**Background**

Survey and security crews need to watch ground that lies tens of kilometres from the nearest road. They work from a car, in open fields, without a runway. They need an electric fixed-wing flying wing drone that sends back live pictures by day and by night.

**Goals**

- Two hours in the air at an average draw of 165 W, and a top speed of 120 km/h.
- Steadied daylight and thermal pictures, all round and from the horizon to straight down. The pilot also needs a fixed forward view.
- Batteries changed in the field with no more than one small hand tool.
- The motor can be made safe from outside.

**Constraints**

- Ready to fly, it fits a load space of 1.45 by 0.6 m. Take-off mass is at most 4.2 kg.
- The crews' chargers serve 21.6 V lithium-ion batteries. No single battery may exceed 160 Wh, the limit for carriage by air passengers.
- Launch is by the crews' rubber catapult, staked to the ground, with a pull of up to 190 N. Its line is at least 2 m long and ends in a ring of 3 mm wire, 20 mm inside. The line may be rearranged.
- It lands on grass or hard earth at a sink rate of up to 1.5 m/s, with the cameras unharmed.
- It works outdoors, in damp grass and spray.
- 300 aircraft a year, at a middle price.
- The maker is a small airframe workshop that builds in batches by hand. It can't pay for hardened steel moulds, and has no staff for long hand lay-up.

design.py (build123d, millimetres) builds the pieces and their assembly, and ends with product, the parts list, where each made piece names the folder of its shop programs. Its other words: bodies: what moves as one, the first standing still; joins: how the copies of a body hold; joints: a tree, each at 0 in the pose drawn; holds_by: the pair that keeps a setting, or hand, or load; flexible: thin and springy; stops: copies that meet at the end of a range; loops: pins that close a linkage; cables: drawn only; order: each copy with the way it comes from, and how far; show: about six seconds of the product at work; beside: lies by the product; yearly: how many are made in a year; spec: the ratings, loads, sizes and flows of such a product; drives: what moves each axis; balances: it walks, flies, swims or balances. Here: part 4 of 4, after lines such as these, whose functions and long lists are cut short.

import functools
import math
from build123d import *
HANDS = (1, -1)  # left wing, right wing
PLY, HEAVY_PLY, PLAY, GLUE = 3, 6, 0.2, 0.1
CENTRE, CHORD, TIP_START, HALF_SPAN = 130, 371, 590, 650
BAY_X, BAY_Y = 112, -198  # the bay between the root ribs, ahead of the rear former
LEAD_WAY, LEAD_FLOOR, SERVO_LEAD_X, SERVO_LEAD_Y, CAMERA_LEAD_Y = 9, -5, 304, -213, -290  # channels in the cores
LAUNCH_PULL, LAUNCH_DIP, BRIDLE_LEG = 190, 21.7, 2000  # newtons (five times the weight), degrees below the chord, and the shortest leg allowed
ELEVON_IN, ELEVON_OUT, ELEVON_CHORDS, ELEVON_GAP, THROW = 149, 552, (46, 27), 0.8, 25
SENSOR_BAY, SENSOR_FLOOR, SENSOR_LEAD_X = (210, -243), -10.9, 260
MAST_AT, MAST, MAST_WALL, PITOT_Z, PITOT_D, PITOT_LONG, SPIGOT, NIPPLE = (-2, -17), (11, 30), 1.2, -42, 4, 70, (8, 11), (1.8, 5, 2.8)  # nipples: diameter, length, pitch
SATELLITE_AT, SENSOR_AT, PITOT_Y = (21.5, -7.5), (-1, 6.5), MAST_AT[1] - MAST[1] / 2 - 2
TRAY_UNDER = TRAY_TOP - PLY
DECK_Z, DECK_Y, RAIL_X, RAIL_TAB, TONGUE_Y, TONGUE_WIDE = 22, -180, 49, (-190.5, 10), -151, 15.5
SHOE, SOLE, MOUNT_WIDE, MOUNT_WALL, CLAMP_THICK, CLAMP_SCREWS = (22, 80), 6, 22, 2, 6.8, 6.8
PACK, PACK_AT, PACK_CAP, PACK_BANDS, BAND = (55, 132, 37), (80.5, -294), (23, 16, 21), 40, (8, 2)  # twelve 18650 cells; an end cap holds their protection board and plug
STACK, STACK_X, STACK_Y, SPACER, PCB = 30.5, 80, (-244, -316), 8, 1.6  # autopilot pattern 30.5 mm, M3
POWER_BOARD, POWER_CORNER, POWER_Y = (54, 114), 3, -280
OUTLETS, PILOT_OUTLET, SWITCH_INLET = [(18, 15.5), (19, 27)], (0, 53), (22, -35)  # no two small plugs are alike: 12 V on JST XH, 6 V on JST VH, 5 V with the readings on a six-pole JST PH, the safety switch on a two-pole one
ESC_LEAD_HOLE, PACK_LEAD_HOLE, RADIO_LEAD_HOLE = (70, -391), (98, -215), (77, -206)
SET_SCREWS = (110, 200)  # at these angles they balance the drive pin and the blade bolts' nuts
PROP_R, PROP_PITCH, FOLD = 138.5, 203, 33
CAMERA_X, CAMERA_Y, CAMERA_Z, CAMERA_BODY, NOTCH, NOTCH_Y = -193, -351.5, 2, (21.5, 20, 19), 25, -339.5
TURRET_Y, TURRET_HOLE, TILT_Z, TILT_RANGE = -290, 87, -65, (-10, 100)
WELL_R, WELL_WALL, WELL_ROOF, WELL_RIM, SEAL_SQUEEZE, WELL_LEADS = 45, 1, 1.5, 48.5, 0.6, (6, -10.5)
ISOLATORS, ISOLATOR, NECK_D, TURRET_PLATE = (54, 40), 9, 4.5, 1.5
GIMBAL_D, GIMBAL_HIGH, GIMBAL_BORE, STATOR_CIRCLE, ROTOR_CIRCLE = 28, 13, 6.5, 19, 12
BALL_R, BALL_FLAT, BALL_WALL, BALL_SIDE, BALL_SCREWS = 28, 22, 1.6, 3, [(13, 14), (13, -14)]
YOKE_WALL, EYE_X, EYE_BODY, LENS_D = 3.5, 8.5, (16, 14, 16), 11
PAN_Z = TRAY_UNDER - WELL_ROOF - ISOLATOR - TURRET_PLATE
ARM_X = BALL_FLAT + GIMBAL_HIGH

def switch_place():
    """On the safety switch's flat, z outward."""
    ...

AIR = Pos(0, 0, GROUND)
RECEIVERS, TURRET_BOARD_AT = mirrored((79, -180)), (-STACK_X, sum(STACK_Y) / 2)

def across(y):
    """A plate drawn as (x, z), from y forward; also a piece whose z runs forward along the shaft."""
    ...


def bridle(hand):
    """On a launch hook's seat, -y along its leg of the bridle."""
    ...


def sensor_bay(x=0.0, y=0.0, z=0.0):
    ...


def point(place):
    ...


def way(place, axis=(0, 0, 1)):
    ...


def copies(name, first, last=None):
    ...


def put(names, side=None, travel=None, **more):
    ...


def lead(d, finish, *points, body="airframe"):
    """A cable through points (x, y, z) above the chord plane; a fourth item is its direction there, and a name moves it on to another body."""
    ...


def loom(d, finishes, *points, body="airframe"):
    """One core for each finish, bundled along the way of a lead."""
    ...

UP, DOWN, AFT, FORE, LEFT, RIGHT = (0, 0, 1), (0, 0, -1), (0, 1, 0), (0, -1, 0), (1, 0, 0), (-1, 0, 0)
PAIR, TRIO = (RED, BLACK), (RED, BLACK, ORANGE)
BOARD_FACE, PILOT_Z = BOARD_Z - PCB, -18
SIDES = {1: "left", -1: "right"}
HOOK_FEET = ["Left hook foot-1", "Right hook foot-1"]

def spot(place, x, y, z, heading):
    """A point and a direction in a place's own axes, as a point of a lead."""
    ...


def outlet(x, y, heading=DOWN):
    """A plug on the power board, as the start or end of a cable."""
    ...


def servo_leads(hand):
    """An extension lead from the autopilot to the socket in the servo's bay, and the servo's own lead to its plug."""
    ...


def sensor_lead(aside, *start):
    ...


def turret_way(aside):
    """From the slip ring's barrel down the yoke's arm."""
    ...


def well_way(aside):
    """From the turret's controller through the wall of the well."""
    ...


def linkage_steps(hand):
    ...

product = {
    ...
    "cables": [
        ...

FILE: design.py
        *loom(1.7, PAIR, outlet(*OUTLETS[1]), (*outlet(*OUTLETS[1])[:2], -30, DOWN), (45, -253, -42), (23, -238, -38), (0, -220, -17, RIGHT), (-40, -229, -16), (-STACK_X + 18.5, STACK_Y[0] + 7, PILOT_Z, RIGHT)),
        *loom(1.2, PAIR, outlet(*OUTLETS[0]), (50, -254, -28), (0, -236, -28, RIGHT), (-44, -254, -26), (-52, TURRET_Y, -22, FORE), (-54, -306, -19), (-STACK_X + 18.5, STACK_Y[1] + 2, PILOT_Z, RIGHT)),
        *loom(1, PAIR, spot(AIR * switch_place(), 0, 0, -16, DOWN), (-86, -270, -23), (-58, -250, -31), (0, -232, -32, LEFT), (47, -258, -32), (50, -298, -32, FORE), (STACK_X - SWITCH_INLET[0], POWER_Y + SWITCH_INLET[1], -25, UP),
              outlet(*SWITCH_INLET, UP)),
        *loom(0.8, TRIO, (-STACK_X - 4, STACK_Y[0] - 18.5, PILOT_Z, FORE), (-STACK_X - 4, TURRET_BOARD_AT[1] + 10.5, -11, FORE)),
        *loom(0.8, TRIO, (-STACK_X + 8, STACK_Y[0] - 18.5, PILOT_Z, FORE), (-STACK_X + 12, TURRET_BOARD_AT[1], -19, FORE), (-STACK_X + 8, STACK_Y[1] + 18.5, BOARD_FACE, FORE)),
        *loom(0.8, TRIO, (-STACK_X - 4, STACK_Y[1] + 18.5, BOARD_FACE, AFT), (-STACK_X - 4, TURRET_BOARD_AT[1] - 11, TRAY_UNDER - 2, AFT)),
        *servo_leads(1), *servo_leads(-1),
        *(wire for hand, (x, y) in zip(HANDS, RECEIVERS) for wire in loom(
            0.8, TRIO, (x, y - 11, DECK_Z + PLY + 2, FORE), (hand * RADIO_LEAD_HOLE[0], -199, DECK_Z + PLY + 2.5, FORE), (hand * RADIO_LEAD_HOLE[0], RADIO_LEAD_HOLE[1], 20, DOWN), (hand * RADIO_LEAD_HOLE[0], RADIO_LEAD_HOLE[1], -9, DOWN),
            *([(66, -204, -19, RIGHT), (-62, -204, -20, RIGHT)] if hand > 0 else []), (-STACK_X + 4 + 4 * hand, STACK_Y[0] + 18.5, PILOT_Z, FORE))),
        *sensor_lead(-2.4, spot(sensor_bay(), SATELLITE_AT[0] + 12.5, 0, SENSOR_FLOOR + 2, LEFT), spot(sensor_bay(), 52, 9, -8.5, AFT)),
        *sensor_lead(-0.3, spot(sensor_bay(), SENSOR_AT[0] + 5, 4.5, -4.5, LEFT), spot(sensor_bay(), 38, 4.5, -5, LEFT)),
        *(lead(2.4, "clear", spot(sensor_bay(), MAST_AT[0] + x, PITOT_Y + SPIGOT[1] + NIPPLE[1], PITOT_Z, AFT), spot(sensor_bay(), MAST_AT[0] + x, -10.3, PITOT_Z + 7.7, UP), spot(sensor_bay(), MAST_AT[0] + x, -10.3, SENSOR_FLOOR - 1.8, UP),
               spot(sensor_bay(), SENSOR_AT[0] + x, SENSOR_AT[1] - 5 - NIPPLE[1], SENSOR_FLOOR + 6, AFT)) for x in (NIPPLE[2] / 2, -NIPPLE[2] / 2)),  # the total and the static pressure hose
        *loom(0.8, TRIO, (CAMERA_X + 8.5, CAMERA_Y + CAMERA_BODY[1] / 2, -6.5, AFT), (CAMERA_X + 9, -333, -7.5, AFT), (CAMERA_X + 10, CAMERA_LEAD_Y - 6, -9, AFT), (CAMERA_X + 18, CAMERA_LEAD_Y, -9, LEFT),
              (-BAY_X, CAMERA_LEAD_Y, -9, LEFT), (-106, -301, -14, FORE), (-STACK_X - 18.5, STACK_Y[1] + 4, PILOT_Z, LEFT)),
        *loom(0.7, TRIO, *well_way(2), (-37, TURRET_Y + 7, -15.5, DOWN), (-30, TURRET_Y + 4, PAN_Z - 2.5, LEFT), (-GIMBAL_D / 2, TURRET_Y, PAN_Z - 2, LEFT)),
        *loom(0.7, TRIO, *well_way(-2), (-5, TURRET_Y, WELL_LEADS[1], LEFT), (0, TURRET_Y, PAN_Z + TURRET_PLATE + 0.8, DOWN)),
        *loom(0.7, TRIO, *turret_way(-0.8), (ARM_X, TURRET_Y, TILT_Z, RIGHT), "ball", (BALL_FLAT, TURRET_Y, TILT_Z, RIGHT), (EYE_X + EYE_BODY[0] / 2, TURRET_Y, TILT_Z, RIGHT), body="yoke"),
        *loom(0.7, TRIO, *turret_way(0.8), (ARM_X, TURRET_Y + 2.8, TILT_Z + 1, RIGHT), body="yoke"),
        *loom(0.7, TRIO, (EYE_X, TURRET_Y + 7, TILT_Z, AFT), (0, TURRET_Y + 14, TILT_Z, RIGHT), (-EYE_X, TURRET_Y + 7, TILT_Z, FORE), body="ball"),
    ],
    "order": [
        put("Tray-1"), put("Keel-1", DOWN, 20), put("Front former-1", DOWN, 50), put("Rear former-1", AFT, 20), put("Firewall-1", FORE, 30),
        *(step for n in (1, 2) for step in ({"group": f"mount {n}", "steps": [put(f"Skid mount-{n}"), put(copies("Clamp insert", 2 * n - 1, 2 * n), DOWN, 10)]}, put(f"@mount {n}", DOWN, 50))),
        put("Root rib-1", LEFT, 20), put("Root rib-2", RIGHT, 20), put("Main spar-1", LEFT, 700),
        put(["Centre core-1", "Left core-1", "Right core-1"], UP, 60), put(copies("Rear spar", 1, 2), AFT, 60), put(["Screw plug-1", *copies("Fin foot", 1, 2)], UP, 40),
        *(step for n in (1, 2, 3) for step in ({"group": f"frame {n}", "steps": [put(f"Servo frame-{n}"), put(copies("Blind nut", 3 * n - 2, 3 * n), UP, 10)]}, put(f"@frame {n}", DOWN, 30))),
        put(copies("Servo socket", 1, 2), DOWN, 20), put("Lower skin-1", DOWN, 110), put(HOOK_FEET, UP, 60), put("Upper skin-1", UP, 70),
        put(["Tail bush-1", "Drain bush-1", *copies("Balance mark", 1, 2)], UP, 40), put([*copies("Fin", 1, 2), *copies("Launch hook", 1, 2)], DOWN, 30),
        *(put(copies(name, first + 4 * k, first + 4 * k + 3), (side * hand, 0, 0), 15) for k, hand in enumerate(HANDS) for name, first, side in (("Mount bolt", 5, 1), ("Washer", 6, -1), ("Lock nut", 7, -1))),
        {"group": "sensors", "steps": [put("Sensor cover-1"), put("Pitot tube-1", FORE, 25), put(["Satellite receiver-1", "Airspeed sensor-1"], UP, 20)]}, put("@sensors", DOWN, 30), put(copies("Servo screw", 7, 9), DOWN, 20),
        *linkage_steps(1), *linkage_steps(-1),
        put(copies("Deck rail", 1, 2), UP, 30),
        {"group": "deck", "steps": [put("Crosspiece-1"), put("Latch disc-1", UP, 10), put("Latch plate-1", DOWN, 10), put(copies("Latch screw", 1, 2), UP, 15), put(copies("Receiver", 1, 2), UP, 15)]},
        put("@deck", UP, 30), put("Hatch nut-1", UP, 15), put(["Tongue-1", "Keyhole tab-1", *copies("Side tab", 1, 2)], UP, 30),
        *(step for n, inboard, out in ((1, RIGHT, LEFT), (2, LEFT, RIGHT)) for step in (
            {"group": f"dock {n}", "steps": [put(f"Socket post-{n}"), put(f"Battery socket-{n}", inboard, 15), put(copies("Socket screw", 2 * n - 1, 2 * n), out, 10)]}, put(f"@dock {n}", UP, 40), put(f"Pack pad-{n}", inboard, 10))),
        {"group": "motor", "steps": [put(["Motor stator-1", "Motor rotor-1"]), put("Cross mount-1", AFT, 15), put(copies("Motor screw", 1, 4), AFT, 15)]},
        put("@motor", FORE, 40), put(copies("Mount bolt", 1, 4), FORE, 50),
        *(put([f"{name}-{n}", f"{name}-{n + 2}"], path=[[0, 8, 0], [0, 0, rise]]) for name in ("Washer", "Lock nut") for n, rise in ((1, 60), (2, -90))),
        put([*copies("Board spacer", 1, 14), *copies("Belly post", 1, 4), "Turret well-1", "Battery socket-3"], DOWN, 50), put("Well seal-1", DOWN, 10),
        put([*copies("Spacer screw", 1, 14), *copies("Tray screw", 1, 4), *copies("Socket screw", 5, 6), "Controller pad-1"], UP, 15), put("Motor controller-1", UP, 30), put(copies("Controller tie", 1, 2), in_place="tied"),
        put(["Autopilot-1", "Video transmitter-1", "Turret controller-1"], DOWN, 50), put("Power board-1", path=[[0, 0, -2], [0, 7, 0], [0, 0, -50]]), put(copies("Board screw", 1, 14), DOWN, 15),
        {"group": "thermal half", "steps": [put("Thermal ball half-1"), put("Idler insert-1", RIGHT, 10), put("Thermal camera-1", LEFT, 25)]},
        {"group": "ball", "steps": [put(["Gimbal stator-2", "Gimbal rotor-2"]), put("Daylight ball half-1", RIGHT, 10), put(copies("Gimbal screw", 13, 16), RIGHT, 30), put("Daylight camera-1", RIGHT, 25),
                                    put("@thermal half", RIGHT, 20), put(copies("Ball screw", 1, 2), RIGHT, 30)]},
        {"group": "turret", "steps": [put(["Gimbal stator-1", "Gimbal rotor-1"]), put("Turret plate-1", UP, 10), put(copies("Gimbal screw", 1, 4), UP, 15), put(["Slip ring spindle-1", "Slip ring barrel-1"], UP, 15),
                                      put(copies("Isolator", 1, 4), UP, 10), put("Turret yoke-1", DOWN, 10), put(copies("Gimbal screw", 5, 8), DOWN, 60),
                                      put(["Idler outer ring-1", "Idler inner ring-1"], RIGHT, 20), put("@ball", DOWN, 60), put(copies("Gimbal screw", 9, 12), LEFT, 15), put("Idler pin-1", RIGHT, 25)]},
        put("@turret", DOWN, 90), put(copies("Catch washer", 1, 2), DOWN, 80), put(copies("Catch screw", 1, 2), DOWN, 90),
        {"group": "camera", "steps": [put("Camera plate-1"), put("Wing camera-1", FORE, 40), put("Camera screw-1", LEFT, 8), put("Camera screw-2", RIGHT, 8)]},
        put("@camera", FORE, 80), put("Washer-5", UP, 10), put("Plate screw-1", UP, 20),
        put("Pod shell-1", UP, 90),
        {"group": "belly", "steps": [put("Belly shell-1"), put("Safety switch-1", way(switch_place()), 20), put("Switch nut-1", way(switch_place(), DOWN), 20)]}, put("@belly", DOWN, 110), put(copies("Belly screw", 1, 4), DOWN, 15),
        *(step for side in ("Left", "Right") for step in ({"group": f"{side} gear", "steps": [put(f"{side} skid-1"), put(f"{side} shoe-1", FORE, SHOE[1])]}, put(f"@{side} gear", DOWN, 45))),
        put(copies("Skid clamp", 1, 2), DOWN, 15), put(copies("Clamp screw", 1, 4), DOWN, 15),
        # Batteries change through the hatch without tools: each pack drops into the middle of the bay and slides sideways into its socket, the module's plate drops in between them, and the two straps close over it.
        *(step for n, hand in enumerate(HANDS, 1) for step in ({"group": f"pack {n}", "steps": [put(f"Battery pack-{n}"), put(f"Battery plug-{n}", (hand, 0, 0), 15)]}, put(f"@pack {n}", path=[[-hand * PACK_AT[0], 0, 0], [0, 0, 90]]))),
        {"group": "module", "steps": [put("Module plate-1"), put("Battery plug-3", DOWN, 15), put("Module pad-1", UP, 10), put("Battery module-1", UP, 20), put(copies("Module tie", 1, 2), in_place="tied")]},
        put("@module", UP, 90), put(copies("Strap", 1, 2), in_place="tied"),
        {"group": "driver", "steps": [put("Propeller driver-1"), put("Drive pin-1", FORE, 15)]}, put("@driver", FORE, 30),
        *(put(f"Set screw-{n}", way(across(0) * Rot(0, 0, angle), FORE), 20) for n, angle in enumerate(SET_SCREWS, 1)),
        {"group": "blades", "steps": [put("Blade yoke-1"), put("Propeller blade-1", LEFT, 15), put("Propeller blade-2", RIGHT, 15), put(copies("Blade bolt", 1, 2), UP, 25), put(copies("Lock nut", 5, 6), DOWN, 10)]},
        put("@blades", FORE, 30), put("Propeller washer-1", FORE, 20), put("Spinner nut-1", FORE, 20),
        {"group": "hatch", "steps": [put("Hatch cover-1"), put(["Rear hatch post-1", "Front hatch post-1"], UP, 20), put(copies("Hatch screw", 1, 2), DOWN, 50)]}, put("@hatch", AFT, 250),
    ],
    "show": [
        {"move": {"left elevon": THROW, "right elevon": THROW, "optics tilt": 45}, "seconds": 0.8},
        {"move": {"left elevon": -THROW, "right elevon": -THROW, "optics pan": 90}, "seconds": 1},
        {"move": {"propeller": 720, "left elevon": 20, "right elevon": -20, "optics tilt": 90}, "seconds": 1.4},
        {"move": {"propeller": 1800, "left elevon": -20, "right elevon": 20, "optics pan": -120, "optics tilt": 30}, "seconds": 1.8, "steady": True},
        {"move": {"propeller": 2160, "left elevon": 0, "right elevon": 0, "optics pan": 0, "optics tilt": 0}, "seconds": 0.8},
        {"move": {"first blade fold": FOLD, "second blade fold": FOLD}, "seconds": 0.5},
    ],
    "spec": {"size": [2 * HALF_SPAN, 502, None], "grams": 3800, "volts": 21.6, "watts": 165, "run_hours": 2, "rpm": 11000, "use": "outdoor",
             "loads": [*({"on": f"Launch hook-{n}", "newtons": LAUNCH_PULL, "way": way(bridle(hand), FORE), "at": point(bridle(hand))} for n, hand in enumerate(HANDS, 1)),  # in a skewed launch either hook takes the whole pull
                       *({"joint": f"{side} elevon", "newton_metres": 0.15} for side in SIDES.values())]},  # full throw at 120 km/h
}
